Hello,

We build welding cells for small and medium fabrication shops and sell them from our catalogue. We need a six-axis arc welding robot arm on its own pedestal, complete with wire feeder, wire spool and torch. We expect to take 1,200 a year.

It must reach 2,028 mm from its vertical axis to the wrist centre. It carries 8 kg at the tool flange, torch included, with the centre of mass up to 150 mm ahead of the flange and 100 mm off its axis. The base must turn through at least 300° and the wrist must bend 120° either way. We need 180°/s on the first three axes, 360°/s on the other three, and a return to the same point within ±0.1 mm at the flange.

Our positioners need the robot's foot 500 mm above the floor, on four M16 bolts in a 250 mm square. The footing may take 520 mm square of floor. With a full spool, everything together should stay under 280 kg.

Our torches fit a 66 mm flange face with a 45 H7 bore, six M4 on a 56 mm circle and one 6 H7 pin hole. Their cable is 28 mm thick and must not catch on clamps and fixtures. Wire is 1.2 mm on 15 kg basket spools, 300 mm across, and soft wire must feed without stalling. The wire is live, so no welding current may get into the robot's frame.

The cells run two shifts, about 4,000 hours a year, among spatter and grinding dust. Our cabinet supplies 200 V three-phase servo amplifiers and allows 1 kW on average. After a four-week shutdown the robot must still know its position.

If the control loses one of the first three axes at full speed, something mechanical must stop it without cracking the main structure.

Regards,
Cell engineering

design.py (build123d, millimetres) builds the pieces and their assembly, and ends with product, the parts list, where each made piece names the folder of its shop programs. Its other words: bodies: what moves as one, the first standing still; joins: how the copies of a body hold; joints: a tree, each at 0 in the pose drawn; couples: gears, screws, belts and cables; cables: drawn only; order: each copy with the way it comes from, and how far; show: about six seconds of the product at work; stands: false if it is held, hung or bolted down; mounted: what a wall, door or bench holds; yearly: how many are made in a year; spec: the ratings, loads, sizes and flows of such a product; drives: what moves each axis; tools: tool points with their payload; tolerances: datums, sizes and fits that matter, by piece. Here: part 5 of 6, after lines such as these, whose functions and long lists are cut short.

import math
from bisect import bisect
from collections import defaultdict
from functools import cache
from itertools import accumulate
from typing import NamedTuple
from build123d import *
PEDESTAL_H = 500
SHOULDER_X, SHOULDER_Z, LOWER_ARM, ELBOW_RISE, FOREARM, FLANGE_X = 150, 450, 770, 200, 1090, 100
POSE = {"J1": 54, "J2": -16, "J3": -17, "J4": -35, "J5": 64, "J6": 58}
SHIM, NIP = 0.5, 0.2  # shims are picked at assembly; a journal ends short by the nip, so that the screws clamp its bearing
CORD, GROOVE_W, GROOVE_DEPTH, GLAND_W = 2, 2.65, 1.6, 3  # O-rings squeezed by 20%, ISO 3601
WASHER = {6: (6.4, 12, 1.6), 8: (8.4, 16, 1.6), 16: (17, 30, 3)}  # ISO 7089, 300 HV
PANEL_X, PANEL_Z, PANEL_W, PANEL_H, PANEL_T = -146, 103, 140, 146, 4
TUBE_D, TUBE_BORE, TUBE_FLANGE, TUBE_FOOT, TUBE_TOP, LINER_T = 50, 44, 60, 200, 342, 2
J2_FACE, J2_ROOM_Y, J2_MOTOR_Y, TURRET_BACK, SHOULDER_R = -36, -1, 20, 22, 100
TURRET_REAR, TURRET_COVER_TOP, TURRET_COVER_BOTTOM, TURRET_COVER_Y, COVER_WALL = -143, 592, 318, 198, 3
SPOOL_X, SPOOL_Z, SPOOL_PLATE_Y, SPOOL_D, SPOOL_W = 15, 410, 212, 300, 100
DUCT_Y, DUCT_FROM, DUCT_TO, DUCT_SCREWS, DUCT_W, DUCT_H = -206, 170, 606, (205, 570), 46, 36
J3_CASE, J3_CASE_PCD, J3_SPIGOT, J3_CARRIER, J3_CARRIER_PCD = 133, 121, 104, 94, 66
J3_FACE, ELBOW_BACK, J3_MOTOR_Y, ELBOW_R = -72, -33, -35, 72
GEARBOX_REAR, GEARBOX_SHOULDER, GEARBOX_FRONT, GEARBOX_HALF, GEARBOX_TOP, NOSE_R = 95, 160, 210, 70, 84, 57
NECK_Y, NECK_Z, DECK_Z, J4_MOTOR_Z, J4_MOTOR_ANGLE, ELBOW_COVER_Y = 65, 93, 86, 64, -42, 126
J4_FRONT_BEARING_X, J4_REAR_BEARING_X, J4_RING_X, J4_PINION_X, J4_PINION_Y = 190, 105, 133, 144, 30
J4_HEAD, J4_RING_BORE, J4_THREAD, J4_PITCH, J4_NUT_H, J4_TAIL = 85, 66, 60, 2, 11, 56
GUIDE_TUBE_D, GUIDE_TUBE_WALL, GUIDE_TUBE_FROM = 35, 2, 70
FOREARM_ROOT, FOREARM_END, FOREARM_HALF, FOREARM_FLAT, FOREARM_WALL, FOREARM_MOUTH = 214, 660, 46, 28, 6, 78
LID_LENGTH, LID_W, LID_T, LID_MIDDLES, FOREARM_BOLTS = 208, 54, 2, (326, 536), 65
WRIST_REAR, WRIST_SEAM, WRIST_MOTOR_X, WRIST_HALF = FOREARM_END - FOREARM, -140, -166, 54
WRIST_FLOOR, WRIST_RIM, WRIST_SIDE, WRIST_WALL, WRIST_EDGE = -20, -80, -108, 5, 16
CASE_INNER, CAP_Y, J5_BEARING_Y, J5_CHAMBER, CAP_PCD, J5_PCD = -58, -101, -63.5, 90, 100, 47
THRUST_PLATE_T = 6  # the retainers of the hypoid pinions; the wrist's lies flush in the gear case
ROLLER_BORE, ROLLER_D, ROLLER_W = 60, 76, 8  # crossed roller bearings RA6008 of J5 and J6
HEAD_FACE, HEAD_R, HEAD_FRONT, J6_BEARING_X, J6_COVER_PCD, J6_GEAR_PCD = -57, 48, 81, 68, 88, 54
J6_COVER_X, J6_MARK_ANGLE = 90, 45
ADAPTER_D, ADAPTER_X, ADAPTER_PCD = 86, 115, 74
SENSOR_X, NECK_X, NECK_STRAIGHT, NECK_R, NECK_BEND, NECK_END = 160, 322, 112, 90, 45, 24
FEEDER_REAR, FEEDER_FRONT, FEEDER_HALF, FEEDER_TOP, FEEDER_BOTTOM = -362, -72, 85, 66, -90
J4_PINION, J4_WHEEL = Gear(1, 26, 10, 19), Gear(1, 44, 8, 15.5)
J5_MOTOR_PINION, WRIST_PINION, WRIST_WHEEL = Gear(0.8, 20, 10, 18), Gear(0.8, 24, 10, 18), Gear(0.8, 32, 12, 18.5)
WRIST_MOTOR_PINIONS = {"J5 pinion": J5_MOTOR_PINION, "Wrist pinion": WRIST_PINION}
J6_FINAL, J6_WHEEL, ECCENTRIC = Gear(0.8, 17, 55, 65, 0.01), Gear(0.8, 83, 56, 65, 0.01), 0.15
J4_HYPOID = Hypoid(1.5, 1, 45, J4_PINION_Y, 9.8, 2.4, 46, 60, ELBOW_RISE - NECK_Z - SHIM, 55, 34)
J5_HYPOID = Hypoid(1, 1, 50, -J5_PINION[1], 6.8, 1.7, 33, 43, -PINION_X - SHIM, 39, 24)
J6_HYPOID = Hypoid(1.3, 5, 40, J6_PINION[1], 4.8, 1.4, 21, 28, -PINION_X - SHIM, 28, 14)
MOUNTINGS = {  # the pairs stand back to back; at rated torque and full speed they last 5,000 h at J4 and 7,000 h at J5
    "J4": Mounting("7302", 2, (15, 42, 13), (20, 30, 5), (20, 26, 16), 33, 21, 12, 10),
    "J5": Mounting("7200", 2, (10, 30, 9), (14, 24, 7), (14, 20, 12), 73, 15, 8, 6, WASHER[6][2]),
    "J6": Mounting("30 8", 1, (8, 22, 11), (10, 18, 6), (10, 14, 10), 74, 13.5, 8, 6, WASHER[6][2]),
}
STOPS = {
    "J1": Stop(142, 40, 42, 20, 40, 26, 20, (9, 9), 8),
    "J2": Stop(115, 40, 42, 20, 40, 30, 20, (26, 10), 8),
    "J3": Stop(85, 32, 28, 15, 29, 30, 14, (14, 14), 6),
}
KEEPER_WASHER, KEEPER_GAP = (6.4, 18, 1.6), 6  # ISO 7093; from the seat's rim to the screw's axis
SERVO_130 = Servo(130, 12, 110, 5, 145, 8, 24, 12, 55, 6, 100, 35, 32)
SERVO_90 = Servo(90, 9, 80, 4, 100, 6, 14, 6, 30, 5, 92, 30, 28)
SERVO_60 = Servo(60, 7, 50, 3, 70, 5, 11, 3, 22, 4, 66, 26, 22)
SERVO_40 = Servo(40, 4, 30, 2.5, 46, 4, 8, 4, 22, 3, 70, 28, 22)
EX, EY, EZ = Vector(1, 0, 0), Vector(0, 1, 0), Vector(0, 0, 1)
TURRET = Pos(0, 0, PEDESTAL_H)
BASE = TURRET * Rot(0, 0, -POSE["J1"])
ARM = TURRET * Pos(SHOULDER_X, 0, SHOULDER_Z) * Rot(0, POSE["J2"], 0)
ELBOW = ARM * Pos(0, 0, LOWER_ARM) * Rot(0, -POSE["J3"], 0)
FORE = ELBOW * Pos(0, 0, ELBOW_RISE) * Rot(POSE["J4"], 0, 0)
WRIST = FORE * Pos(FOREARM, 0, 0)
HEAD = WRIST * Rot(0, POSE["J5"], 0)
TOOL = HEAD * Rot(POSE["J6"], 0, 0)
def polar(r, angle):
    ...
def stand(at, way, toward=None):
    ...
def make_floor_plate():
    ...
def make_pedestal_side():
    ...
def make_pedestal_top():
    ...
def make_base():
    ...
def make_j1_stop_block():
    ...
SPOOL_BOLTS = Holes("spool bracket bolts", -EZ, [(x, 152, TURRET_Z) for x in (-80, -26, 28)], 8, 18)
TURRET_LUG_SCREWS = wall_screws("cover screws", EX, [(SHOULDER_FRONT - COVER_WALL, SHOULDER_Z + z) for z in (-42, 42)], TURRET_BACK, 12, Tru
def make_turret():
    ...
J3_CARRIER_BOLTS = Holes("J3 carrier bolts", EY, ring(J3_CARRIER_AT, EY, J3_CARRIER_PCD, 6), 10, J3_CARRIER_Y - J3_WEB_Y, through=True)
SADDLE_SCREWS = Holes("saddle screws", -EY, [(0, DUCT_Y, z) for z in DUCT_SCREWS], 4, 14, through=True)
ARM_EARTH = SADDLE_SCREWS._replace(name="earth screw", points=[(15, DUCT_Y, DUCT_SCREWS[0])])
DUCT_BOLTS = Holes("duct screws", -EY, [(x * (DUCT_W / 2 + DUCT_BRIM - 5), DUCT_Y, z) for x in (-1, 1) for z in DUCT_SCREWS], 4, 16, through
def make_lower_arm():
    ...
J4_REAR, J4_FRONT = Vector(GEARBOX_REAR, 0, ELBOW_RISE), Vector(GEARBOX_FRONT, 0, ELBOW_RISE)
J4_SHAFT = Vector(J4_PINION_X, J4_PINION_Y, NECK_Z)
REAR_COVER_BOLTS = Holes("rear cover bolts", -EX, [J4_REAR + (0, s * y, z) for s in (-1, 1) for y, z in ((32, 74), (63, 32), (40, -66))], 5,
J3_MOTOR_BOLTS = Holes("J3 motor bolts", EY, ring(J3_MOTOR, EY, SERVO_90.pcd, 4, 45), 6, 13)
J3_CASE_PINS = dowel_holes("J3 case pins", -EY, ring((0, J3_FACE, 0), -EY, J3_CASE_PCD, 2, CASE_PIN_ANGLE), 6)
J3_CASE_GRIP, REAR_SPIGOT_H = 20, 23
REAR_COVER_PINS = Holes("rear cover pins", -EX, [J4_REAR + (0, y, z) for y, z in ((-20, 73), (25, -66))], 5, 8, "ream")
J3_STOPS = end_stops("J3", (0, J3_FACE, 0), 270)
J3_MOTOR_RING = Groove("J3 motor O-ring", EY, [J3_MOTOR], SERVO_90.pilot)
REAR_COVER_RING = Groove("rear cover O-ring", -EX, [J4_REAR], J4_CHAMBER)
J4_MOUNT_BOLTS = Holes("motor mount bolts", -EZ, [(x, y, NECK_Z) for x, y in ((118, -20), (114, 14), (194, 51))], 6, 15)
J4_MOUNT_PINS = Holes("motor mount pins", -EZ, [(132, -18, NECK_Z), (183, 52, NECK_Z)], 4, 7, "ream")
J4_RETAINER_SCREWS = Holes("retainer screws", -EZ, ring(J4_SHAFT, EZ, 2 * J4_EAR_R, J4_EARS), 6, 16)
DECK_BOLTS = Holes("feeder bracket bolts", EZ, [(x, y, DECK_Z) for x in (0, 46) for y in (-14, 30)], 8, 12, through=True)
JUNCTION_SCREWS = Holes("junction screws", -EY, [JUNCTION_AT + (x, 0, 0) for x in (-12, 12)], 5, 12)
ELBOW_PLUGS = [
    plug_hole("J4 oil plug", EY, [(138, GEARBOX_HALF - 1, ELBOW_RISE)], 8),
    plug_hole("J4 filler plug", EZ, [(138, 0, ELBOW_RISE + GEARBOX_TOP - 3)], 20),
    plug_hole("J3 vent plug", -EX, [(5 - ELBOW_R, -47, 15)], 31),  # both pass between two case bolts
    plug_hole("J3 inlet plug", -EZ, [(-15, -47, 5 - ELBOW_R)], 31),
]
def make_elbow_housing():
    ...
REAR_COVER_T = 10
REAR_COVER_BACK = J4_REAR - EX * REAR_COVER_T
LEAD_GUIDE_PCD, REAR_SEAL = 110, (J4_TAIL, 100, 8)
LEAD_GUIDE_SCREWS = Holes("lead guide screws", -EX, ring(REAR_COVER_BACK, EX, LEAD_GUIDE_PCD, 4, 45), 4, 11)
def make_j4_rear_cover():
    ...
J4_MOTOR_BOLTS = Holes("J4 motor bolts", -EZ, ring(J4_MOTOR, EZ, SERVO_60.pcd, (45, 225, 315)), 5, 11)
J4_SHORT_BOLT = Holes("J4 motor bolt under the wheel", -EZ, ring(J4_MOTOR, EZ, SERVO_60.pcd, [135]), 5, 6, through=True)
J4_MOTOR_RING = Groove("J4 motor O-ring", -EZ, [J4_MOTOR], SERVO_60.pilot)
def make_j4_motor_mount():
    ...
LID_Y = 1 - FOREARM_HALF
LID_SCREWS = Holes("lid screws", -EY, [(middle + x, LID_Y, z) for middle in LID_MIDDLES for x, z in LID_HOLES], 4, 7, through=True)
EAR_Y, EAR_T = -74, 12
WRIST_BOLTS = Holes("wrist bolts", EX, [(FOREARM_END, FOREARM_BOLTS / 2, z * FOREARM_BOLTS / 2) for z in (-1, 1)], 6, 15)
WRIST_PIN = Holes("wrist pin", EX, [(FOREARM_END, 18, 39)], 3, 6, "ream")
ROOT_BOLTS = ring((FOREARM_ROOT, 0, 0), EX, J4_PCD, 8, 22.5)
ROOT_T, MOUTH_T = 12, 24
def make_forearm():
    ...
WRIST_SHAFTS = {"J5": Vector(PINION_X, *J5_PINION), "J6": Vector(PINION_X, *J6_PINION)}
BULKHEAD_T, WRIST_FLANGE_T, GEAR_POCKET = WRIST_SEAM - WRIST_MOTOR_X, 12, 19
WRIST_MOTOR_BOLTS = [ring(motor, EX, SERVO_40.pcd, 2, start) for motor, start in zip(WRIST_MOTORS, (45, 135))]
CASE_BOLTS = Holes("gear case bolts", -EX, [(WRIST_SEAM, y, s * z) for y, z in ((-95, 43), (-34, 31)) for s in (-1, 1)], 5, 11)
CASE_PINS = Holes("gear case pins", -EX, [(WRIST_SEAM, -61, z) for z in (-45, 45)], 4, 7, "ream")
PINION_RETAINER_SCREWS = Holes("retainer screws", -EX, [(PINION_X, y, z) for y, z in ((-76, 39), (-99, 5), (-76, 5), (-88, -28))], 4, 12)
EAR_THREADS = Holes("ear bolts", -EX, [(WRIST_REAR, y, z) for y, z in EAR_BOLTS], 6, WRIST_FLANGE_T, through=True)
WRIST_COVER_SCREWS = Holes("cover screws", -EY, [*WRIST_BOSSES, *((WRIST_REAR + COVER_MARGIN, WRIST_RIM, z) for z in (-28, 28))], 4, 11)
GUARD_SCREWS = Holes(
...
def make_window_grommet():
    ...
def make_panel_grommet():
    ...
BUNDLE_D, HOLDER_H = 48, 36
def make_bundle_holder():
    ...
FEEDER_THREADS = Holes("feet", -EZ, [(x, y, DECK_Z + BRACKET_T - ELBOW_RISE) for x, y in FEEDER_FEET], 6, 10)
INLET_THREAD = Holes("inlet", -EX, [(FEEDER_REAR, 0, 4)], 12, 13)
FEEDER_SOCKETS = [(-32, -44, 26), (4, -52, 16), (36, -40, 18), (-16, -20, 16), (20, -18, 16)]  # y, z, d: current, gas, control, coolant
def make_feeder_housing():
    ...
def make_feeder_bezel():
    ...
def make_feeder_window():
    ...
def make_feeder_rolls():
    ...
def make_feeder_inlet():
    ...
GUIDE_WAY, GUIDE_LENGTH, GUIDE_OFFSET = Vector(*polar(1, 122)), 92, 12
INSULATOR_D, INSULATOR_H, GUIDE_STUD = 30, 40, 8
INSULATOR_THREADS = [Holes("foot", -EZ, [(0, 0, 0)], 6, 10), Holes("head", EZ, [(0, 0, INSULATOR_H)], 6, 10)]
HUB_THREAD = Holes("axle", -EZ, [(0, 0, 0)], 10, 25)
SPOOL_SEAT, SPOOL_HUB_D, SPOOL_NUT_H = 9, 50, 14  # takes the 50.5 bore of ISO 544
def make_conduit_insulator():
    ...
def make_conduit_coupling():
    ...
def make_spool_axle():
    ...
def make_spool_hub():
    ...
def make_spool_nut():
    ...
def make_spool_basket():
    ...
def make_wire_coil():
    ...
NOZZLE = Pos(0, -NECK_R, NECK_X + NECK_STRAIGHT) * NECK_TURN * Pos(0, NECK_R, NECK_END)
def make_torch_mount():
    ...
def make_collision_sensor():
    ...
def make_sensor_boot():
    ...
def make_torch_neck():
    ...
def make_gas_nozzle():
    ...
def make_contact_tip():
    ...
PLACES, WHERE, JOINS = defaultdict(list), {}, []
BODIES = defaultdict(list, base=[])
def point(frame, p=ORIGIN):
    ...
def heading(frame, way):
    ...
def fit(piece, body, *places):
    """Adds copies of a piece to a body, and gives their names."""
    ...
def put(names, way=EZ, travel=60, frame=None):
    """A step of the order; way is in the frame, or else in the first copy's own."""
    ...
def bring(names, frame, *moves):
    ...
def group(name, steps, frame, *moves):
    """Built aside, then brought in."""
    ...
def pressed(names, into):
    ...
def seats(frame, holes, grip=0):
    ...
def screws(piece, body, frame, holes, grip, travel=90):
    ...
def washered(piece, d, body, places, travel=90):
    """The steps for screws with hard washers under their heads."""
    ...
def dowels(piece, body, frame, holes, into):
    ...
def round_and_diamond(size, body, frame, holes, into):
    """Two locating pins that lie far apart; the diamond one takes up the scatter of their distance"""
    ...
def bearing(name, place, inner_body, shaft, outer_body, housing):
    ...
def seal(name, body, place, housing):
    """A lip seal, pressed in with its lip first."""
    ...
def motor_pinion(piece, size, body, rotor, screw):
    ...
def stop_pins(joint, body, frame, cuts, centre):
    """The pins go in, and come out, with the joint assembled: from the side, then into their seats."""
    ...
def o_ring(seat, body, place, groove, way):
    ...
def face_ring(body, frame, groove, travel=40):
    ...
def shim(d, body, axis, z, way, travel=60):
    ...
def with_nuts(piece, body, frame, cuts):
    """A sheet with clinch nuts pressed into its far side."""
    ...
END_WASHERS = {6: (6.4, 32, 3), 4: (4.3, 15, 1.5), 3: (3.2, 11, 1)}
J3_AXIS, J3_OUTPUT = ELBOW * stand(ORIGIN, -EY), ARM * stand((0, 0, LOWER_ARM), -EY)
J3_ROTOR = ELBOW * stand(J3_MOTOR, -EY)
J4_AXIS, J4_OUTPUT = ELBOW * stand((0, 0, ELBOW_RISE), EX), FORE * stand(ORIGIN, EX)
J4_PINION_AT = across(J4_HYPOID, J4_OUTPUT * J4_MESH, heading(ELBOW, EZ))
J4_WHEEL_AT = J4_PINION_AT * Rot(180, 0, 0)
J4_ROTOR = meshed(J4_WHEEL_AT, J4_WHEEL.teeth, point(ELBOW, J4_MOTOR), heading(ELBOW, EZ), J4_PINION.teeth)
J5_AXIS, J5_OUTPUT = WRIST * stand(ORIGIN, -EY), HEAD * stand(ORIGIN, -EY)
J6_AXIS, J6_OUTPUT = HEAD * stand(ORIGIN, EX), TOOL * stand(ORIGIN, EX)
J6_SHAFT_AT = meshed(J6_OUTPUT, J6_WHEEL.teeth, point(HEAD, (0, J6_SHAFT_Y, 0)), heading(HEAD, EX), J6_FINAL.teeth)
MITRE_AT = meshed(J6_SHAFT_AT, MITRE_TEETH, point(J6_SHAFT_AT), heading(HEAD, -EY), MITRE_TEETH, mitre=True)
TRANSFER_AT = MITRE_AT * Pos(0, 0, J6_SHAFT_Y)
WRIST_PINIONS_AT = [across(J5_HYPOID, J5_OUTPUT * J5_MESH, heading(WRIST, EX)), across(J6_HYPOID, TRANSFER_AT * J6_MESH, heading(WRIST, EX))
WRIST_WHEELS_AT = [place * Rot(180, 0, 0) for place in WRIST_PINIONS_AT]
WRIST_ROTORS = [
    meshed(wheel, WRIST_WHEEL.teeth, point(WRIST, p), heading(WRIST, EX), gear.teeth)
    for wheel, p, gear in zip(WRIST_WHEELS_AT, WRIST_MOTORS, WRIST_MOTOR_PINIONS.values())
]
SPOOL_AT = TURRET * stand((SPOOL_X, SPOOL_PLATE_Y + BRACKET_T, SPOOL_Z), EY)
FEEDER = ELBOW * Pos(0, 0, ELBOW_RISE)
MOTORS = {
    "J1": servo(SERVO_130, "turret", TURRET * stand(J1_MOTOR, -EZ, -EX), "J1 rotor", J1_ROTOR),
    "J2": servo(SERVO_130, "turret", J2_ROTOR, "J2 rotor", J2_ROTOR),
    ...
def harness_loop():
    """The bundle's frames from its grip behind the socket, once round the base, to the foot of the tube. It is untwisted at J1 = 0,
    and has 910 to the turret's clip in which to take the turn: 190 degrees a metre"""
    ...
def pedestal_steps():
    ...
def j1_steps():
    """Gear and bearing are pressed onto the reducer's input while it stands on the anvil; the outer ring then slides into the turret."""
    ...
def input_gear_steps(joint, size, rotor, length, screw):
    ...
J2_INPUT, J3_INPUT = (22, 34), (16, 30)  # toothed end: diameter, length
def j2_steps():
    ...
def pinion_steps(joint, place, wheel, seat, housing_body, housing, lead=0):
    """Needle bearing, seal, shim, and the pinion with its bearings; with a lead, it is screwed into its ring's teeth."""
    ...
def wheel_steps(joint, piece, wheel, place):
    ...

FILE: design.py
def elbow_steps():
    """J4's bearings stand back to back, 154 between their load centres, where the warm housing's growth in length makes up for its growth
    in girth. The nut clamps the rear bearing, a shim and the ring gear: that shim sets the preload, the front bearing's the mesh."""
    spindle = [
        {"put": fit("J4 spindle", "forearm", J4_OUTPUT)},
        put(pressed(fit("Key 6x14", "forearm", J4_OUTPUT * Pos(0, 0, J4_KEY_X)), "J4 spindle-1"), EX),
    ]
    cover = [
        {"put": fit("J4 rear cover", "elbow", ELBOW)},
        put(bearing("Bearing 71813", J4_AXIS * Pos(0, 0, J4_REAR_BEARING_X), "forearm", "J4 spindle-1", "elbow", "J4 rear cover-1"), -EZ),
    ]
    motor = [{"put": MOTORS["J4"]}, *motor_pinion("J4 pinion", SERVO_60, "J4 rotor", J4_ROTOR, "Screw M4x10")]
    return [
        {"put": fit("Elbow housing", "elbow", ELBOW)},
        dowels("Dowel 6x14", "elbow", ELBOW, J3_CASE_PINS, "Elbow housing-1"),
        *pinion_steps("J4", J4_PINION_AT, J4_WHEEL, ELBOW * stand(J4_SHAFT, EZ), "elbow", "Elbow housing-1"),
        put(fit("J4 retainer", "elbow", ELBOW), -EZ),
        screws("Screw M6x20", "elbow", ELBOW, J4_RETAINER_SCREWS, THRUST_PLATE_T),
        shim(100, "elbow", J4_AXIS, J4_FRONT_BEARING_X - SHIM, EZ),
        put(bearing("Bearing 71816", J4_AXIS * Pos(0, 0, J4_FRONT_BEARING_X), "forearm", "J4 spindle-1", "elbow", "Elbow housing-1")),
        *group("J4 spindle", spindle, ELBOW, EX * 160),
        seal("Seal 85x100", "elbow", ELBOW * stand(J4_FRONT, -EX), "Elbow housing-1"),
        put(pressed(fit("J4 ring gear", "forearm", J4_OUTPUT), "J4 spindle-1"), -EZ),
        shim(72, "forearm", J4_OUTPUT, J4_HUB_X - SHIM, -EZ),
        round_and_diamond("5x16", "elbow", ELBOW, REAR_COVER_PINS, "Elbow housing-1"),
        face_ring("elbow", ELBOW, REAR_COVER_RING),
        *group("J4 rear cover", cover, ELBOW, -EX * 60),
        screws("Screw M5x16", "elbow", ELBOW, REAR_COVER_BOLTS, REAR_COVER_T - 4),
        put(fit("Bearing nut", "forearm", J4_OUTPUT * stand((0, 0, J4_REAR_BEARING_X), -EZ))),
        seal("Seal 56x100", "elbow", J4_AXIS * Pos(0, 0, REAR_COVER_BACK.X), "J4 rear cover-1"),
        put(pressed(fit("Spindle liner", "forearm", J4_OUTPUT), "J4 spindle-1"), -EZ, 170),
        put(fit("Lead guide", "elbow", J4_AXIS * Pos(0, 0, REAR_COVER_BACK.X - LEAD_GUIDE_T)), -EZ),
        screws("Screw M4x16", "elbow", ELBOW, LEAD_GUIDE_SCREWS, LEAD_GUIDE_T - 4),
        *wheel_steps("J4", "J4 gear", J4_WHEEL, J4_WHEEL_AT),
        dowels("Dowel 4x12", "elbow", ELBOW, J4_MOUNT_PINS, "Elbow housing-1"),
        put(fit("J4 motor mount", "elbow", ELBOW), -EZ),
        screws("Screw M6x30", "elbow", ELBOW, J4_MOUNT_BOLTS, NECK_Z - J4_MOTOR_Z - 9),
        face_ring("elbow", ELBOW, J4_MOTOR_RING),
        *group("J4 motor", motor, ELBOW, -EZ * 60),
        screws("Screw M5x16", "elbow", ELBOW, J4_MOTOR_BOLTS, SERVO_60.flange, 150),
        screws("Screw M5x12", "elbow", ELBOW, J4_SHORT_BOLT, SERVO_60.flange, 150),
        *(screws("Screw plug", "elbow", ELBOW, plug, 0) for plug in ELBOW_PLUGS),
    ]


def j3_steps():
    reducer = [
        {"put": fit("J3 reducer case", "elbow", J3_AXIS) + fit("J3 reducer carrier", "lower arm", J3_OUTPUT)},
        o_ring(J3_SPIGOT, "elbow", J3_AXIS, J3_GROOVE, -EZ),
    ]
    return [
        *group("J3 reducer", reducer, ARM, EY * 80),
        screws("Screw M10x60", "lower arm", ARM, J3_CARRIER_BOLTS, 39),
        *group("elbow", elbow_steps(), ELBOW, EY * 80),
        *washered("Screw M6x35", 6, "elbow", seats(J3_AXIS, J3_CASE_THREADS, J3_CASE_GRIP), 140),
        face_ring("elbow", ELBOW, J3_MOTOR_RING, 140),
        *group("J3 motor", input_gear_steps("J3", SERVO_90, J3_ROTOR, J3_INPUT[1], "Screw M5x40"), ELBOW, EY * 180),
        screws("Screw M6x20", "elbow", ELBOW, J3_MOTOR_BOLTS, SERVO_90.flange, 190),
        *stop_pins("J3", "elbow", ELBOW, J3_STOPS, EY * J3_FACE),
    ]

def head_steps():
    sleeve = HEAD * stand((0, J6_SHAFT_Y, 0), EX)
    shaft = [
        {"put": fit("J6 bearing sleeve", "head", sleeve)},
        put(pressed(fit("Needle bearing HK1010", "head", sleeve * Pos(0, 0, SLEEVE_TO - 10)), "J6 bearing sleeve-1")),
        put(fit("J6 pinion shaft", "J6 final shaft", J6_SHAFT_AT)),
        put(bearing("Bearing 608", sleeve * Pos(0, 0, SLEEVE_FROM), "J6 final shaft", "J6 pinion shaft-1", "head", "J6 bearing sleeve-1"), -EZ),
        shim(14, "J6 final shaft", J6_SHAFT_AT, MITRE_BACK, -EZ),
        put(pressed(fit("Mitre gear", "J6 final shaft", J6_SHAFT_AT), "J6 pinion shaft-1"), -EZ),
    ]
    flange = [
        {"put": fit("Tool flange", "tool", J6_OUTPUT)},
        put(bearing("Bearing RA6008", J6_AXIS * Pos(0, 0, J6_BEARING_X), "tool", "Tool flange-1", "head", "Wrist head-1"), -EZ),
        put(fit("J6 gear", "tool", J6_OUTPUT), -EZ),
        screws("Screw M3x25", "tool", J6_OUTPUT, J6_GEAR_BOLTS, FLANGE_X - 12 - J6_SPLIT),
    ]
    return [
        {"put": fit("Wrist head", "head", HEAD)},
        *(face_ring("head", HEAD, groove) for groove in HUB_RINGS),
        dowels("Dowel 5x30", "head", HEAD, HEAD_PINS, "Wrist head-1"),
        put(pressed(fit("Seal 50x58", "head", J6_AXIS * Pos(0, 0, J6_BEARING_X - 18)), "Wrist head-1")),
        shim(76, "head", J6_AXIS, J6_BEARING_X - SHIM, EZ),
        *group("flange", flange, HEAD, EX * 60),
        face_ring("head", HEAD, J6_COVER_RING),
        put(fit("J6 cover", "head", J6_AXIS)),
        screws("Screw M3x12", "head", HEAD, J6_COVER_SCREWS, 6),
        seal("Seal 66x76", "head", HEAD * stand((J6_COVER_X, 0, 0), -EX), "J6 cover-1"),
        *group("J6 final shaft", shaft, HEAD, -EX * 140),
        screws("Set screw M4x8", "head", HEAD, SLEEVE_SCREWS, 0),
        put(pressed(fit("Sealing cap", "head", HEAD * stand((HEAD_REAR, J6_SHAFT_Y, ECCENTRIC), EX)), "Wrist head-1"), -EZ),
    ]


def gear_case_steps():
    transfer_bearing = lambda z: bearing("Bearing 6000", TRANSFER_AT * Pos(0, 0, z), "J6 transfer shaft", "J6 transfer shaft-1", "head", "J5 hub-1")
    hub = [
        {"put": fit("J5 hub", "head", J5_OUTPUT)},
        seal("Seal 14x22", "head", J5_OUTPUT * Pos(0, 0, TRANSFER_COLLAR[0] + 0.5), "J5 hub-1"),
        put(transfer_bearing(TRANSFER_BEARING_Z), -EZ),
        put(fit("J6 transfer shaft", "J6 transfer shaft", TRANSFER_AT)),
        put(transfer_bearing(TRANSFER_COLLAR[1])),
        shim(14, "J6 transfer shaft", MITRE_AT, MITRE_BACK, -EZ),
        put(pressed(fit("Mitre gear", "J6 transfer shaft", MITRE_AT), "J6 transfer shaft-1"), -EZ),
    ]
    steps = [
        {"put": fit("Wrist gear case", "forearm", WRIST)},
        shim(ROLLER_D, "forearm", J5_AXIS, -J5_BEARING_Y - SHIM, EZ),
        put(bearing("Bearing RA6008", J5_AXIS * Pos(0, 0, -J5_BEARING_Y), "head", "J5 hub-1", "forearm", "Wrist gear case-1")),
        shim(ROLLER_D, "forearm", J5_AXIS, J5_RING_Z, EZ),
        put(fit("J5 retainer", "forearm", J5_AXIS * Pos(0, 0, -J5_FLOOR_Y))),
        screws("Button screw M3x8", "forearm", WRIST, J5_RETAINER_SCREWS, RETAINER_T),
        seal("Seal 64x72", "forearm", J5_AXIS * Pos(0, 0, -CASE_INNER), "Wrist gear case-1"),
        *group("J5 hub", hub, WRIST, EY * 80),
        *group("head", head_steps(), WRIST, EY * 80),
        put(fit("J5 ring gear", "head", J5_OUTPUT)),
        screws("Screw M5x30", "head", HEAD, HEAD_BOLTS, J5_BOLT_GRIP),
    ]
    for (joint, mouth), place, lead in zip(WRIST_SHAFTS.items(), WRIST_PINIONS_AT, (J5_HYPOID.lead, 0)):
        steps += pinion_steps(joint, place, WRIST_WHEEL, WRIST * stand(mouth, EX), "forearm", "Wrist gear case-1", lead)
    steps += [  # the end screw clamps the ring, the shim that sets its mesh once J5's is set, and the outer bearing on the shaft's collar
        shim(15, "J6 transfer shaft", TRANSFER_AT, J6_RING_Z, EZ),
        put(fit("J6 ring gear", "J6 transfer shaft", TRANSFER_AT)),
        put(fit("End washer M4", "J6 transfer shaft", TRANSFER_AT * Pos(0, 0, J6_RING_BACK))),
        put(fit("Button screw M4x12", "J6 transfer shaft", TRANSFER_AT * Pos(0, 0, J6_RING_BACK + END_WASHERS[4][2]))),
    ]
    cap = [
        {"put": fit("Wrist cap", "forearm", J5_AXIS)}, o_ring(J5_CHAMBER, "forearm", J5_AXIS, CAP_GROOVE, -EZ),
        screws("Screw plug", "forearm", J5_AXIS, CAP_PLUGS, 0)
    ]
    return [
        *steps,
        put(fit("Pinion retainer", "forearm", WRIST), -EX),
        screws("Screw M4x16", "forearm", WRIST, PINION_RETAINER_SCREWS, THRUST_PLATE_T),
        *(step for joint, place in zip(WRIST_SHAFTS, WRIST_WHEELS_AT) for step in wheel_steps(joint, "Wrist gear", WRIST_WHEEL, place)),
        dowels("Dowel 4x12", "forearm", WRIST, CASE_PINS, "Wrist gear case-1"),
        *group("wrist cap", cap, WRIST, -EY * 40),
        screws("Screw M4x10", "forearm", WRIST, CAP_SCREWS, CAP_Y - WRIST_SIDE - 4),
    ]


def wrist_steps():
    """The wrist is built and run on a bench, where the driver ways in its rear wall are open."""
    JOINS.append(["Guide tube-1", "Wrist housing-1", "glue"])
    lead_gland = pressed(fit("Lead gland", "forearm", WRIST * stand((WRIST_REAR + WRIST_FLANGE_T, LEAD_Y, 0), EX)), "Wrist housing-1")
    steps = [
        {"put": fit("Wrist housing", "forearm", WRIST)},
        bring(lead_gland, WRIST, EX * 20, -EY * 100),
        *group("gear case", gear_case_steps(), WRIST, EX * 60),
        bring(fit("Screw M5x35", "forearm", *seats(WRIST, CASE_BOLTS, BULKHEAD_T)), WRIST, -EX * 40, -EY * 120),
    ]
    for joint, piece, rotor, bolts in zip(WRIST_SHAFTS, WRIST_MOTOR_PINIONS, WRIST_ROTORS, WRIST_MOTOR_BOLTS):
        motor = [{"put": MOTORS[joint]}, *motor_pinion(piece, SERVO_40, joint + " rotor", rotor, "Button screw M3x8")]
        steps += group(joint + " motor", motor, WRIST, -EX * 30, -EY * 120)
        steps.append(bring(
            fit("Screw M4x10", "forearm", *(WRIST * stand(p - EX * SERVO_40.flange, -EX) for p in bolts)), WRIST, -EX * 135, -EY * 120
        ))
    return [*steps, put(fit("Guide tube", "forearm", J4_OUTPUT), -EZ)]


def forearm_steps():
    return [
        dowels("Dowel 4x12", "forearm", J4_OUTPUT, J4_SPINDLE_CUTS[1], "J4 spindle-1"),
        put(fit("Forearm", "forearm", FORE), EX),
        *washered("Screw M6x25", 6, "forearm", [FORE * stand(p + EX * ROOT_T, EX) for p in ROOT_BOLTS], FOREARM_END - FOREARM_ROOT + 30),
        dowels("Dowel 3x10", "forearm", FORE, WRIST_PIN, "Forearm-1"),
        *group("wrist", wrist_steps(), WRIST, EX * (GUIDE_TUBE_TO - GUIDE_TUBE_FROM)),
        *washered("Screw M6x25", 6, "forearm", seats(FORE, WRIST_BOLTS, WRIST_FLANGE_T)),
        *washered("Screw M6x25", 6, "forearm", seats(WRIST, EAR_THREADS, EAR_T)),
    ]


def cover_steps():
    JOINS.append(["Wrist cover end seal-1", "Wrist housing-1", "glue"])  # self-adhesive
    return [
        put(fit("Wrist cover gasket", "forearm", WRIST), -EY),
        put(fit("Wrist cover end seal", "forearm", WRIST), -EY),
        bring(fit("Wrist cover", "forearm", WRIST), WRIST, -EX, -EY * 60),
        screws("Screw M4x20", "forearm", WRIST, WRIST_COVER_SCREWS, WRIST_COVER_GRIP),
        put(fit("Cable guard", "forearm", WRIST), EY),
        screws("Button screw M4x8", "forearm", WRIST, GUARD_SCREWS, PLATE_T),
        put(fit("Forearm lid", "forearm", *(FORE * stand((x, LID_Y, 0), -EY) for x in LID_MIDDLES))),
        screws("Button screw M4x8", "forearm", FORE, LID_SCREWS, LID_T),
        *group("motor shield", with_nuts("Motor shield", "elbow", ELBOW, SHIELD_TABS), ELBOW, -EZ * 200),
        screws("Screw M5x12", "elbow", ELBOW, SHIELD_SCREWS, PLATE_T, 180),
        put(fit("Junction box", "elbow", ELBOW), -EY, 200),
        screws("Screw M5x50", "elbow", ELBOW, JUNCTION_SCREWS, 41),
        put(fit("Elbow cover", "elbow", ELBOW), EY, 200),
        *(screws("Button screw M4x8", "elbow", ELBOW, holes, COVER_WALL, 30) for holes in SHIELD_TABS),
        put(fit("Earth lug", "lower arm", *seats(ARM, ARM_EARTH))),
        screws("Button screw M4x12", "lower arm", ARM, ARM_EARTH, 4),
        put(fit("Tie saddle", "lower arm", *(ARM * stand(p, -EY, EZ) for p in SADDLE_SCREWS.points))),
        screws("Button screw M4x8", "lower arm", ARM, SADDLE_SCREWS, 2),
        *group("arm duct", with_nuts("Arm duct", "lower arm", ARM, [HOLDER_SCREWS]), ARM, -EY * 60),
        screws("Screw M4x10", "lower arm", ARM, DUCT_BOLTS, PLATE_T),
        put(fit("Bundle holder", "lower arm", *(ARM * stand(p, -EY, EZ) for p in HOLDER_SCREWS.points))),
        screws("Button screw M5x8", "lower arm", ARM, HOLDER_SCREWS, 4),
        *group("hood", with_nuts("Harness hood", "turret", TURRET, [CLIP_SCREW]), TURRET, -EY * 5, EZ * 260),
        screws("Button screw M4x6", "turret", TURRET, HOOD_SCREWS, HOOD_T),
        put(fit("Harness clip", "turret", TURRET), -EY),
        screws("Button screw M4x6", "turret", TURRET, CLIP_SCREW, 2),
        put(fit("Turret cover", "turret", TURRET), EY, 220),
        *(screws("Button screw M4x8", "turret", TURRET, holes, COVER_WALL, 30) for holes in BACK_TABS),
        screws("Button screw M4x12", "turret", TURRET, TURRET_LUG_SCREWS, COVER_WALL),
    ]


def welding_steps():
    feeder = [name for piece in ("housing", "bezel", "window", "rolls") for name in fit("Feeder " + piece, "elbow", FEEDER)]
    JOINS.extend([[feeder[1], feeder[0], "glue"], [feeder[2], feeder[0], "glue"], [feeder[3], feeder[0], "press"]])
    guide = TURRET * stand(GUIDE_AT, EY)
    spool = [name for piece in ("Wire coil", "Spool basket") for name in fit(piece, "spool", SPOOL_AT * Pos(0, 0, SPOOL_SEAT))]
    JOINS.append([*spool, "linked"])
    holder = [
        {"put": fit("Spool bracket", "turret", TURRET)},
        put(fit("Spool axle", "turret", SPOOL_AT) + fit("Spool hub", "spool", SPOOL_AT)),
        screws("Screw M10x30", "turret", SPOOL_AT, HUB_THREAD, BRACKET_T),
        put(fit("Conduit insulator", "turret", guide)),
        screws("Screw M6x16", "turret", guide, INSULATOR_THREADS[0], BRACKET_T),
        put(fit("Conduit coupling", "turret", guide * Pos(0, 0, INSULATOR_H))),
    ]
    return [
        put(fit("Feeder bracket", "elbow", ELBOW), travel=220),
        screws("Screw M8x20", "elbow", ELBOW, DECK_BOLTS, BRACKET_T),
        put(fit("Bundle holder", "elbow", ELBOW * stand(BRACKET_HOLDER.points[0], -EY))),
        screws("Button screw M5x12", "elbow", ELBOW, BRACKET_HOLDER, 4),
        put(feeder),
        screws("Screw M6x16", "elbow", FEEDER, FEEDER_THREADS, BRACKET_T),
        screws("Feeder inlet", "elbow", FEEDER, INLET_THREAD, 0),
        *group("spool holder", holder, TURRET, EY * 120),
        screws("Screw M8x20", "turret", TURRET, SPOOL_BOLTS, BRACKET_T, 30),
        put(spool, travel=160),
        put(fit("Spool nut", "spool", SPOOL_AT * Pos(0, 0, SPOOL_SEAT + SPOOL_W))),
        put(fit("Insulating sleeve", "tool", J6_OUTPUT), travel=80),
        dowels("Dowel 6x14", "tool", J6_OUTPUT, TOOL_PIN, "Tool flange-1"),
        put(fit("Torch adapter", "tool", J6_OUTPUT)),
        screws("Screw M4x12", "tool", J6_OUTPUT, TOOL_BOLTS, ADAPTER_X - FLANGE_X - 9),
        put(fit("Torch mount", "tool", J6_OUTPUT)),
        screws("Screw M4x16", "tool", J6_OUTPUT, TORCH_BOLTS, 8),
        put(fit("Collision sensor", "tool", J6_OUTPUT) + fit("Sensor boot", "tool", J6_OUTPUT)),
        put(fit("Torch neck", "tool", J6_OUTPUT)),
        put(fit("Contact tip", "tool", J6_OUTPUT * NOZZLE)),
        put(fit("Gas nozzle", "tool", J6_OUTPUT * NOZZLE), travel=100),
    ]


# Cap screws are of class 12.9. Every screw and nut of the drives takes medium threadlocker, which also seals the J3 carrier bolts.
# J1 to J3 are filled with grease, which is changed by pumping it through the reducer from the inlet plug to the outlet on its far side.
# The two hypoid chambers hold oil; the spur gear rooms and the head, beyond their seals, are greased.
# The dowelled faces of the two spur gear rooms and of the forearm's end, and the flanges of the wrist motors, take anaerobic flange sealant.
ORDER = [*pedestal_steps(), *j1_steps(), *j2_steps(), *j3_steps(), *forearm_steps(), *cover_steps(), *welding_steps()]

# ---------------------------------------------------------------- Cables

FRAMES = {"base": BASE, "turret": TURRET, "lower arm": ARM, "elbow": ELBOW, "forearm": FORE, "head": HEAD, "tool": TOOL}


def on(body, *stations, frame=None):
    """Stations of a cable on a body: x, y, z in the body's frame, and the cable's direction where that is fixed."""
    frame = frame or FRAMES[body]
    return [[body, point(frame, (x, y, z)), *(heading(frame, w).normalized() for w in way)] for x, y, z, *way in stations]


def cable(d, finish, *runs):
    """Where its direction is free, a cable follows the arc through a station and its neighbours."""
    through = [station for run in runs for station in run]
    for before, here, after in zip(through, through[1:], through[2:]):
        a, b = here[1] - before[1], after[1] - here[1]
        here[2:] = here[2:] or [(a / a.dot(a) + b / b.dot(b)).normalized()]
    return {"d": d, "finish": finish, "through": through}


def socket(joint, size, encoder, way):
    """Where a lead that comes along way, in the motor's frame, ends on its plug."""
    middle, across = servo_socket(size, encoder)
    stator = MOTORS[joint][0]
    return on(next(body for body, names in BODIES.items() if stator in names), (*(middle - way * (across / 2)), way), frame=WHERE[stator])


def up_the_tube(lane):
    """From the base socket through the cable entry, round the loop and up the tube."""
    u, v, _ = TUBE_LANES[lane]
    loop = harness_loop()
    pins = on("base", (u * 0.8, v * 0.8, SOCKET_BACK - ENTRY_AT.X, EZ), frame=loop[0])
    rise = on("base", (u, v, (TUBE_FOOT + TUBE_TOP) / 2), frame=BASE * Rot(0, 0, POSE["J1"] / 2)) + on("turret", (u, v, TUBE_TOP + 3, EZ))
    return pins + [station for frame in loop for station in on("base", (u, v, 0, EZ), frame=frame)] + rise


def through_window(k, d):
    x, z = BACK_WINDOWS[k]
    return x, TURRET_BACK, z + WINDOW_LANES[d], EY


def wrist_lead(k, joint, encoder):
    """The kth lead from the junction box round to the back of J4, down the forearm outside the guide tube, and into the motor bay."""
    y, z = polar(21, 156 + 16 * k)
    end = socket(joint, SERVO_40, encoder, EZ)
    bay = point(WRIST.inverse(), end[0][1])
    out = on("elbow", (*LEAD_GLANDS[k], LEAD_WAY), (36, y - 40, 178 + z), *((x, y, ELBOW_RISE + z, EX) for x in (GUIDE_TUBE_FROM, GEARBOX_REAR)))
    along = on("forearm", (FOREARM_ROOT + 40, y, z, EX), frame=FORE * Rot(-0.7 * POSE["J4"], 0, 0)) + on("forearm", (FOREARM_END - 80, LEAD_Y, z, EX))
    gland = [(x, LEAD_Y, LEAD_LANES[k], EX) for x in (WRIST_REAR - 5, WRIST_REAR + WRIST_FLANGE_T + 2)]
    return cable(SIGNAL_D, RUBBER_SHEATH, out, along, on("forearm", *gland, (-298, bay.Y, bay.Z, EX), frame=WRIST), end)


def board_plug(u, v, way):
    return on("base", (u, v, BOARD_T, way), frame=WHERE["Battery board-1"])


SOCKET_BACK, DUCT_MIDDLE, HOLDER_Y = PANEL_OUT + 14, DUCT_Y - SADDLE_H, DUCT_Y - DUCT_H - HOLDER_H
RUBBER_SHEATH, GUIDE_ALONG = "black rubber", Vector(GUIDE_WAY.X, 0, GUIDE_WAY.Y)
GUIDE_MOUTH, FEEDER_BACK = GUIDE_AT + EY * (INSULATOR_H + GUIDE_OFFSET), FEEDER_REAR - 20
# The free loop is 690 long; bent to four diameters, the stretched arm takes 520 of it and the folded arm 635
ELBOW_LOOP = on("elbow", (35, -352, -69), (95, -388, -72), (192, -356, -64), (265, -225, 35), (*(JUNCTION_GLAND + GLAND_WAY * 32), -GLAND_WAY))

CABLES = [
    # robot connection cables: power with brakes, and encoders
    *(
        cable(
            d, RUBBER_SHEATH,
            on(
                "base", (PANEL_OUT - 104, SOCKET_Y, PANEL_Z + z, -EX), (-390 - z, SOCKET_Y, -50), (-405 - z, z - 10, -350),
                (-580, 20 + z, d / 2 - PEDESTAL_H, -EX)
            )
        )
        for d, z in PLUG_GLANDS.items()
    ),
    # J1 and J2: power with brake, and encoder
    cable(
        POWER_D, RUBBER_SHEATH, up_the_tube(0), on("turret", (-25, -8, 391), (-59, -21, 441), through_window(0, POWER_D), (-101, 84, 472)),
        socket("J1", SERVO_130, False, EY)
    ),
    cable(
        SIGNAL_D, RUBBER_SHEATH, up_the_tube(1), on("turret", (-18, 10, 405), (-56, -26, 466), through_window(0, SIGNAL_D)),
        socket("J1", SERVO_130, True, EY)
    ),
    cable(
        POWER_D, RUBBER_SHEATH, up_the_tube(2),
        on("turret", (6, -17, 405), (7, -20, 434), through_window(1, POWER_D), (74, 106, 439)),
        socket("J2", SERVO_130, False, -EZ)
    ),
    cable(
        SIGNAL_D, RUBBER_SHEATH, up_the_tube(3),
        on("turret", (-5, 6, 408), (-6, -24, 466), through_window(1, SIGNAL_D), (42, 60, 486), (74, 116, 468)), socket("J2", SERVO_130, True, -EZ)
    ),
    # arm harness for J3 to J6
    cable(
        HARNESS_D, "#8b8f92 plastic", up_the_tube(4),
        on("turret", (*CLIP_AT, -EY), (-48, -162, 386), (-30, -226, 318), (50, -252, 304), (140, -245, 380)),
        on("lower arm", (0, DUCT_MIDDLE, DUCT_FROM, EZ), (0, DUCT_MIDDLE, DUCT_TO - 10, EZ)),
        ELBOW_LOOP,
    ),
    # J3 and J4
    cable(6, RUBBER_SHEATH, on("elbow", (115, ELBOW_BACK + 2, -12, EY), (97, 22, -2), (86, 56, 8)), socket("J3", SERVO_90, False, -EX)),
    cable(5, RUBBER_SHEATH, on("elbow", (115, ELBOW_BACK + 2, -24, EY), (96, 24, -18), (84, 74, -11)), socket("J3", SERVO_90, True, -EX)),
    cable(5, RUBBER_SHEATH, on("elbow", (132, ELBOW_BACK + 2, -12, EY)), socket("J4", SERVO_60, False, -EY)),
    cable(5, RUBBER_SHEATH, on("elbow", (131, ELBOW_BACK + 2, -27, EY)), socket("J4", SERVO_60, True, -EY)),
    # J5 and J6
    *(wrist_lead(k, *lead) for k, lead in enumerate([("J5", True), ("J5", False), ("J6", True), ("J6", False)])),
    # backup cells to their board, the board to the encoder pins of the socket, and protective earth to base and lower arm
    *(
        cable(
            1.5, colour + " plastic",
            on("base", (PANEL_OUT, BATTERY_Y + u, GROMMET_Z, EX), (PANEL_X + 26, BATTERY_Y + u, PANEL_Z - 26)),
            board_plug(BOARD_INPUT[0] + u, BOARD_INPUT[1], -EZ)
        )
        for u, colour in ((-1.25, "red"), (1.25, "black"))
    ),
    *(
        cable(
            3, RUBBER_SHEATH, board_plug(u, v, EZ),
            on("base", (PANEL_X + 30, 0, PANEL_Z - 8 + v), (SOCKET_BACK, SOCKET_Y + 14, PANEL_Z - 28 + v, -EX))
        )
        for u, v in BOARD_OUTPUTS
    ),
    cable(
        4, "#7fa82a plastic",
        on("base", (SOCKET_BACK, SOCKET_Y - 10, PANEL_Z - 37, EX), (PANEL_X + 29, -23, PANEL_Z - 41), (PANEL_X + 6, -6, PANEL_Z - 45, -EX))
    ),
    cable(  # up the duct, then inside the harness's sleeve to the junction box's earth terminal
        3, "#7fa82a plastic",
        on("lower arm", (*(ARM_EARTH.moved(2)[0] + EZ * 4.5), EZ), (15, DUCT_MIDDLE, DUCT_TO - 10, EZ)), ELBOW_LOOP,
    ),
    # sleeved bundle from the welding source, and its leads to the feeder: current, gas, control, coolant flow and return
    cable(
        BUNDLE_D, "#121212 rubber",
        on("base", (-640, 420, BUNDLE_D / 2 - PEDESTAL_H, (0.1, -1, 0)), frame=TURRET),
        on("turret", (-420, -190, 170), (-288, -220, 275), (-108, -243, 332), (14, -282, 382)),
        on("lower arm", (-30, -290, 70), *((x, HOLDER_Y, z, EZ) for x, _, z in HOLDER_SCREWS.points), (25, -311, 640), (39, -291, 733)),
        on("elbow", (-3, -214, 61), (-62, -148, 76), (*BRACKET_HOLDER.moved(HOLDER_H)[0], -EX), (-340, -108, 46), (-470, -120, -14, (-1, 0, -0.6))),
    ),
    *(
        cable(
            d - 8, RUBBER_SHEATH,
            on(
                "elbow", (-470, y / 3 - 120, -14, (-1, 0, -0.6)), (-570, y / 2 - 106, -30), (-590, y * 0.7 - 60, 80),
                (-500, y - 10, 196 + z), (FEEDER_BACK, y, ELBOW_RISE + z, EX)
            )
        )
        for y, z, d in FEEDER_SOCKETS
    ),
    # coolant return, which runs on inside the sleeve at both ends
    cable(
        14, "#7a1f24 rubber",
        on("lower arm", (-18, HOLDER_Y + 8, 330, EZ), (-46, HOLDER_Y + 6, 470), (-42, -296, 570), (-8, -334, 650), (56, -318, 748), (62, -266, 818)),
        on("elbow", (-10, -180, 104), (-100, -120, 76, (-1, 0.4, -0.4)))
    ),

    # welding wire off the spool, its conduit, and the torch cable
    cable(
        1.2, "copper",
        on("turret", (SPOOL_X - 115, SPOOL_PLATE_Y + 50, SPOOL_Z - 72, (-0.45, 0, 0.9)), (*GUIDE_MOUTH, GUIDE_ALONG))
    ),
    cable(  # its loop is 1,950 long, so that it follows the wrist down to the pedestal's foot
        13, "#1c5fa8 plastic",
        on(
            "turret", (*(GUIDE_MOUTH + GUIDE_ALONG * GUIDE_LENGTH), GUIDE_ALONG), (-410, 260, 760), (-620, 210, 740),
            (-845, 65, 710), (-915, -310, 935), (-790, -275, 1195)
        ),
        on("elbow", (FEEDER_REAR - 66, 0, ELBOW_RISE + 4, EX)),
    ),
    cable(  # its bow behind the wrist is the length that it needs when J5 is straight
        28, RUBBER_SHEATH, on("elbow", (FEEDER_FRONT + 22, 0, ELBOW_RISE, EX)),
        on("forearm", (FOREARM_ROOT + 30, 0, 0, EX), (GUIDE_TUBE_TO, 0, 0, EX)),
        on("forearm", (-250, 4, -12, EX), (-85, 0, 38, EX), frame=WRIST), on("head", (62, 0, 0, EX)), on("tool", (SENSOR_X - 11, 0, 0, EX)),
    ),
]


# ---------------------------------------------------------------- Assembly


def copies(piece, shape):
    return [place * shape for place in PLACES[piece]]


if __name__ == "__main__":
    assembly = Compound(children=[
        *copies("Floor plate", make_floor_plate()),  # Floor plate
        *copies("Pedestal side", make_pedestal_side()),  # Pedestal side
        *copies("Pedestal top", make_pedestal_top()),  # Pedestal top
        *copies("J1 reducer case", make_j1_reducer_case()),  # J1 reducer case
        *copies("J1 reducer carrier", make_j1_reducer_carrier()),  # J1 reducer carrier
        *copies("J1 reducer input", make_j1_reducer_input()),  # J1 reducer input
        *copies("J1 centre gear", make_j1_centre_gear()),  # J1 centre gear
        *copies("Turret", make_turret()),  # Turret
        *copies("Screw plug", make_screw_plug()),  # Screw plug
        *copies("Eyebolt", make_eyebolt()),  # Eyebolt
        *copies("Cable tube", make_cable_tube()),  # Cable tube
        *copies("Cable tube liner", make_cable_tube_liner()),  # Cable tube liner
        *copies("Base", make_base()),  # Base
        *copies("J1 stop block", make_j1_stop_block()),  # J1 stop block
        *copies("Clamp plate", make_clamp_plate()),  # Clamp plate
        *copies("Hex spacer", make_hex_spacer()),  # Hex spacer
        *copies("Cable entry", make_cable_entry()),  # Cable entry
        *copies("Connector panel", make_connector_panel()),  # Connector panel
        *copies("Standoff", make_standoff()),  # Standoff
        *copies("Battery board", make_battery_board()),  # Battery board
        *copies("Panel grommet", make_panel_grommet()),  # Panel grommet
        *copies("Base socket", make_base_socket()),  # Base socket
        *copies("Battery box", make_battery_box()),  # Battery box
        *copies("Cell", make_cell()),  # Cell
        *copies("Battery lid", make_battery_lid()),  # Battery lid
        *copies("J1 pinion", make_j1_pinion()),  # J1 pinion
        *copies("Window grommet", make_window_grommet()),  # Window grommet
        *copies("Back plate", make_back_plate()),  # Back plate
        *copies("Base plug", make_base_plug()),  # Base plug
        *copies("Index plate", make_index_plate()),  # Index plate
        *copies("J2 reducer case", make_j2_reducer_case()),  # J2 reducer case
        *copies("J2 reducer carrier", make_j2_reducer_carrier()),  # J2 reducer carrier
        *copies("Lower arm", make_lower_arm()),  # Lower arm
        *copies("J2 input gear", make_input_gear(SERVO_130, *J2_INPUT)),  # J2 input gear
        *copies("J3 reducer case", make_j3_reducer_case()),  # J3 reducer case
        *copies("J3 reducer carrier", make_j3_reducer_carrier()),  # J3 reducer carrier
        *copies("J4 spindle", make_j4_spindle()),  # J4 spindle
        *copies("J4 ring gear", make_j4_ring_gear()),  # J4 ring gear
        *copies("J4 rear cover", make_j4_rear_cover()),  # J4 rear cover
        *copies("Bearing nut", make_bearing_nut()),  # Bearing nut
        *copies("Spindle liner", make_spindle_liner()),  # Spindle liner
        *copies("Lead guide", make_lead_guide()),  # Lead guide
        *copies("Guide tube", make_guide_tube()),  # Guide tube
        *copies("J4 hypoid pinion", make_hypoid_pinion(J4_HYPOID, MOUNTINGS["J4"], J4_WHEEL)),  # J4 hypoid pinion
        *copies("J4 gear", make_j4_gear()),  # J4 gear
        *copies("J4 pinion", make_j4_pinion()),  # J4 pinion
        *copies("Elbow housing", make_elbow_housing()),  # Elbow housing
        *copies("J4 retainer", make_j4_retainer()),  # J4 retainer
        *copies("J4 motor mount", make_j4_motor_mount()),  # J4 motor mount
        *copies("J3 input gear", make_input_gear(SERVO_90, *J3_INPUT)),  # J3 input gear
        *copies("Forearm", make_forearm()),  # Forearm
        *copies("Wrist housing", make_wrist_housing()),  # Wrist housing
        *copies("J5 hub", make_j5_hub()),  # J5 hub
        *copies("J6 transfer shaft", make_j6_transfer_shaft()),  # J6 transfer shaft
        *copies("Mitre gear", make_mitre_gear()),  # Mitre gear
        *copies("Wrist gear case", make_wrist_gear_case()),  # Wrist gear case
        *copies("J5 retainer", make_j5_retainer()),  # J5 retainer
        *copies("J6 pinion shaft", make_j6_pinion_shaft()),  # J6 pinion shaft
        *copies("J6 bearing sleeve", make_j6_bearing_sleeve()),  # J6 bearing sleeve
        *copies("Tool flange", make_tool_flange()),  # Tool flange
        *copies("J6 gear", make_j6_gear()),  # J6 gear
        *copies("Wrist head", make_wrist_head()),  # Wrist head
        *copies("J6 cover", make_j6_cover()),  # J6 cover
        *copies("J5 ring gear", make_j5_ring_gear()),  # J5 ring gear
        *copies("J6 ring gear", make_j6_ring_gear()),  # J6 ring gear
        *copies("J5 hypoid pinion", make_hypoid_pinion(J5_HYPOID, MOUNTINGS["J5"], WRIST_WHEEL)),  # J5 hypoid pinion
        *copies("Wrist gear", make_wrist_gear()),  # Wrist gear
        *copies("J6 hypoid pinion", make_hypoid_pinion(J6_HYPOID, MOUNTINGS["J6"], WRIST_WHEEL)),  # J6 hypoid pinion
        *copies("Wrist cap", make_wrist_cap()),  # Wrist cap
        *copies("Pinion retainer", make_pinion_retainer()),  # Pinion retainer
        *copies("J5 pinion", make_j5_pinion()),  # J5 pinion
        *copies("Wrist pinion", make_wrist_pinion()),  # Wrist pinion
        *copies("Wrist cover", make_wrist_cover()),  # Wrist cover
        *copies("Wrist cover gasket", make_wrist_cover_gasket()),  # Wrist cover gasket
        *copies("Wrist cover end seal", make_wrist_cover_end_seal()),  # Wrist cover end seal
        *copies("Lead gland", make_lead_gland()),  # Lead gland
        *copies("Cable guard", make_cable_guard()),  # Cable guard
        *copies("Forearm lid", make_forearm_lid()),  # Forearm lid
        *copies("Motor shield", make_motor_shield()),  # Motor shield
        *copies("Junction box", make_junction_box()),  # Junction box
        *copies("Elbow cover", make_elbow_cover()),  # Elbow cover
        *copies("Tie saddle", make_tie_saddle()),  # Tie saddle
        *copies("Arm duct", make_arm_duct()),  # Arm duct
        *copies("Bundle holder", make_bundle_holder()),  # Bundle holder
        *copies("Harness hood", make_harness_hood()),  # Harness hood
        *copies("Harness clip", make_harness_clip()),  # Harness clip
        *copies("Turret cover", make_turret_cover()),  # Turret cover
        *copies("Feeder housing", make_feeder_housing()),  # Feeder housing
        *copies("Feeder bezel", make_feeder_bezel()),  # Feeder bezel
        *copies("Feeder window", make_feeder_window()),  # Feeder window
        *copies("Feeder rolls", make_feeder_rolls()),  # Feeder rolls
        *copies("Wire coil", make_wire_coil()),  # Wire coil
        *copies("Spool basket", make_spool_basket()),  # Spool basket
        *copies("Spool bracket", make_spool_bracket()),  # Spool bracket
        *copies("Spool axle", make_spool_axle()),  # Spool axle
        *copies("Spool hub", make_spool_hub()),  # Spool hub
        *copies("Conduit insulator", make_conduit_insulator()),  # Conduit insulator
        *copies("Conduit coupling", make_conduit_coupling()),  # Conduit coupling
        *copies("Feeder bracket", make_feeder_bracket()),  # Feeder bracket
        *copies("Feeder inlet", make_feeder_inlet()),  # Feeder inlet
        *copies("Spool nut", make_spool_nut()),  # Spool nut
        *copies("Insulating sleeve", make_insulating_sleeve()),  # Insulating sleeve
        *copies("Torch adapter", make_torch_adapter()),  # Torch adapter
        *copies("Torch mount", make_torch_mount()),  # Torch mount
        *copies("Collision sensor", make_collision_sensor()),  # Collision sensor
        *copies("Sensor boot", make_sensor_boot()),  # Sensor boot
        *copies("Torch neck", make_torch_neck()),  # Torch neck
        *copies("Contact tip", make_contact_tip()),  # Contact tip
        *copies("Gas nozzle", make_gas_nozzle()),  # Gas nozzle
        *copies("Servo 130 stator", make_servo_stator(SERVO_130)),  # Servo 130 stator
        *copies("Servo 130 rotor", make_servo_rotor(SERVO_130)),  # Servo 130 rotor
        *copies("Servo 130 brake", make_servo_brake(SERVO_130)),  # Servo 130 brake
        *copies("Servo 130 encoder", make_servo_encoder(SERVO_130)),  # Servo 130 encoder
        *copies("Servo 90 stator", make_servo_stator(SERVO_90)),  # Servo 90 stator
        *copies("Servo 90 rotor", make_servo_rotor(SERVO_90)),  # Servo 90 rotor
        *copies("Servo 90 brake", make_servo_brake(SERVO_90)),  # Servo 90 brake
        *copies("Servo 90 encoder", make_servo_encoder(SERVO_90)),  # Servo 90 encoder
        *copies("Servo 60 stator", make_servo_stator(SERVO_60)),  # Servo 60 stator
        *copies("Servo 60 rotor", make_servo_rotor(SERVO_60)),  # Servo 60 rotor
        *copies("Servo 60 brake", make_servo_brake(SERVO_60)),  # Servo 60 brake
        *copies("Servo 60 encoder", make_servo_encoder(SERVO_60)),  # Servo 60 encoder
        *copies("Servo 40 stator", make_servo_stator(SERVO_40)),  # Servo 40 stator
        *copies("Servo 40 rotor", make_servo_rotor(SERVO_40)),  # Servo 40 rotor
        *copies("Servo 40 brake", make_servo_brake(SERVO_40)),  # Servo 40 brake
        *copies("Servo 40 encoder", make_servo_encoder(SERVO_40)),  # Servo 40 encoder
        *copies("Bearing 6812 inner", make_bearing_ring(60, 78, 10, outer=False)),  # Bearing 6812 inner
        *copies("Bearing 6812 outer", make_bearing_ring(60, 78, 10, outer=True)),  # Bearing 6812 outer
        *copies("Bearing 71813 inner", make_bearing_ring(65, 85, 10, outer=False)),  # Bearing 71813 inner
        *copies("Bearing 71813 outer", make_bearing_ring(65, 85, 10, outer=True)),  # Bearing 71813 outer
        *copies("Bearing 7302 inner", make_bearing_ring(*MOUNTINGS["J4"].size, outer=False)),  # Bearing 7302 inner
        *copies("Bearing 7302 outer", make_bearing_ring(*MOUNTINGS["J4"].size, outer=True)),  # Bearing 7302 outer
        *copies("Bearing 7200 inner", make_bearing_ring(*MOUNTINGS["J5"].size, outer=False)),  # Bearing 7200 inner
        *copies("Bearing 7200 outer", make_bearing_ring(*MOUNTINGS["J5"].size, outer=True)),  # Bearing 7200 outer
        *copies("Bearing 71816 inner", make_bearing_ring(80, 100, 10, outer=False)),  # Bearing 71816 inner
        *copies("Bearing 71816 outer", make_bearing_ring(80, 100, 10, outer=True)),  # Bearing 71816 outer
        *copies("Bearing 6000 inner", make_bearing_ring(10, 26, 8, outer=False)),  # Bearing 6000 inner
        *copies("Bearing 6000 outer", make_bearing_ring(10, 26, 8, outer=True)),  # Bearing 6000 outer
        *copies("Bearing 608 inner", make_bearing_ring(8, 22, 7, outer=False)),  # Bearing 608 inner
        *copies("Bearing 608 outer", make_bearing_ring(8, 22, 7, outer=True)),  # Bearing 608 outer
        *copies("Bearing RA6008 inner", make_bearing_ring(ROLLER_BORE, ROLLER_D, ROLLER_W, outer=False)),  # Bearing RA6008 inner
        *copies("Bearing RA6008 outer", make_bearing_ring(ROLLER_BORE, ROLLER_D, ROLLER_W, outer=True)),  # Bearing RA6008 outer
        *copies("Bearing 30 8 inner", make_bearing_ring(*MOUNTINGS["J6"].size, outer=False)),  # Bearing 30 8 inner
        *copies("Bearing 30 8 outer", make_bearing_ring(*MOUNTINGS["J6"].size, outer=True)),  # Bearing 30 8 outer
        *copies("Seal 50x62", make_lip_seal(50, 62, 7)),  # Seal 50x62
        *copies("Seal 56x100", make_lip_seal(*REAR_SEAL)),  # Seal 56x100
        *copies("Seal 85x100", make_lip_seal(85, 100, 9)),  # Seal 85x100
        *copies("Seal 20x30", make_lip_seal(*MOUNTINGS["J4"].seal)),  # Seal 20x30
        *copies("Seal 14x24", make_lip_seal(*MOUNTINGS["J5"].seal)),  # Seal 14x24
        *copies("Seal 64x72", make_lip_seal(64, 72, 4)),  # Seal 64x72
        *copies("Seal 14x22", make_lip_seal(14, 22, 4)),  # Seal 14x22
        *copies("Seal 50x58", make_lip_seal(50, 58, 4)),  # Seal 50x58
        *copies("Seal 66x76", make_lip_seal(66, 76, 5)),  # Seal 66x76
        *copies("Seal 10x18", make_lip_seal(*MOUNTINGS["J6"].seal)),  # Seal 10x18
        *copies("O-ring 182", make_o_ring(182 - 2 * GROOVE_DEPTH)),  # O-ring 182
        *copies("O-ring 60", make_o_ring(60 - 2 * GROOVE_DEPTH)),  # O-ring 60
        *copies("O-ring 150", make_o_ring(150 - 2 * GROOVE_DEPTH)),  # O-ring 150
        *copies("O-ring 104", make_o_ring(104 - 2 * GROOVE_DEPTH)),  # O-ring 104
        *copies("O-ring 90", make_o_ring(90 - 2 * GROOVE_DEPTH)),  # O-ring 90
        *copies("Face O-ring 80", make_o_ring(80)),  # Face O-ring 80
        *copies("Face O-ring 100", make_o_ring(100)),  # Face O-ring 100
        *copies("Face O-ring 110", make_o_ring(110)),  # Face O-ring 110
        *copies("Face O-ring 37", make_o_ring(37)),  # Face O-ring 37
        *copies("Face O-ring 124", make_o_ring(124)),  # Face O-ring 124
        *copies("Face O-ring 34", make_o_ring(34)),  # Face O-ring 34
        *copies("Face O-ring 50", make_o_ring(50)),  # Face O-ring 50
        *copies("Face O-ring 55", make_o_ring(55)),  # Face O-ring 55
        *copies("Face O-ring 76", make_o_ring(76)),  # Face O-ring 76
        *copies("Shim 72", make_shim(72)),  # Shim 72
        *copies("Shim 100", make_shim(100)),  # Shim 100
        *copies("Shim 42", make_shim(42)),  # Shim 42
        *copies("Shim 30", make_shim(30)),  # Shim 30
        *copies("Shim 15", make_shim(15)),  # Shim 15
        *copies("Shim 14", make_shim(14)),  # Shim 14
        *copies("Shim 76", make_shim(76)),  # Shim 76
        *copies("Shim 22", make_shim(22)),  # Shim 22
        *copies("Stop pin 40", make_stop_pin(STOPS["J1"])),  # Stop pin 40
        *copies("Stop pin 32", make_stop_pin(STOPS["J3"])),  # Stop pin 32
        *copies("J1 stop buffer", make_stop_buffer(STOPS["J1"])),  # J1 stop buffer
        *copies("J2 stop buffer", make_stop_buffer(STOPS["J2"])),  # J2 stop buffer
        *copies("J3 stop buffer", make_stop_buffer(STOPS["J3"])),  # J3 stop buffer
        *copies("Earth lug", make_ring(4.3, 9, 4)),  # Earth lug
        *copies("End washer M6", make_ring(*END_WASHERS[6])),  # End washer M6
        *copies("Washer M6", make_ring(*WASHER[6])),  # Washer M6
        *copies("Keeper washer", make_ring(*KEEPER_WASHER)),  # Keeper washer
        *copies("Washer M8", make_ring(*WASHER[8])),  # Washer M8
        *copies("Washer M16", make_ring(*WASHER[16])),  # Washer M16
        *copies("Nut M16", make_nut(16, 24, 14.8)),  # Nut M16
        *copies("Core hole plug", make_hole_plug()),  # Core hole plug
        *copies("Key 4x10", make_key(12, 10)),  # Key 4x10
        *copies("Key 6x14", make_key(J4_RING_BORE, J4_KEY_LENGTH)),  # Key 6x14
        *copies("Locknut M10", make_nut(10, 16, 5)),  # Locknut M10
        *copies("End washer M4", make_ring(*END_WASHERS[4])),  # End washer M4
        *copies("Needle bearing HK2016", make_needle_bearing(*MOUNTINGS["J4"].needle)),  # Needle bearing HK2016
        *copies("Needle bearing HK1412", make_needle_bearing(*MOUNTINGS["J5"].needle)),  # Needle bearing HK1412
        *copies("Dowel 4x12", make_dowel(4, 12)),  # Dowel 4x12
        *copies("Dowel 3x10", make_dowel(3, 10)),  # Dowel 3x10
        *copies("Sealing cap", make_ring(0, SLEEVE_D + 0.3, 4)),  # Sealing cap
        *copies("End washer M3", make_ring(*END_WASHERS[3])),  # End washer M3
        *copies("Key 2x10", make_key(8, 10)),  # Key 2x10
        *copies("Locknut M6", make_nut(6, 10, 3)),  # Locknut M6
        *copies("Needle bearing HK1010", make_needle_bearing(*MOUNTINGS["J6"].needle)),  # Needle bearing HK1010
        *copies("Dowel 6x14", make_dowel(6, 14)),  # Dowel 6x14
        *copies("Dowel 5x16", make_dowel(5, 16)),  # Dowel 5x16
        *copies("Diamond pin 5x16", make_diamond_pin(5, 16)),  # Diamond pin 5x16
        *copies("Dowel 5x30", make_dowel(5, 30)),  # Dowel 5x30
        *copies("Dowel 10x24", make_dowel(10, 24)),  # Dowel 10x24
        *copies("Clinch nut M4", make_clinch_nut(4)),  # Clinch nut M4
        *copies("Clinch nut M5", make_clinch_nut(5)),  # Clinch nut M5
        *copies("Screw M3x12", make_cap_screw(3, 12)),  # Screw M3x12
        *copies("Screw M3x25", make_cap_screw(3, 25)),  # Screw M3x25
        *copies("Screw M4x8", make_cap_screw(4, 8)),  # Screw M4x8
        *copies("Screw M4x10", make_cap_screw(4, 10)),  # Screw M4x10
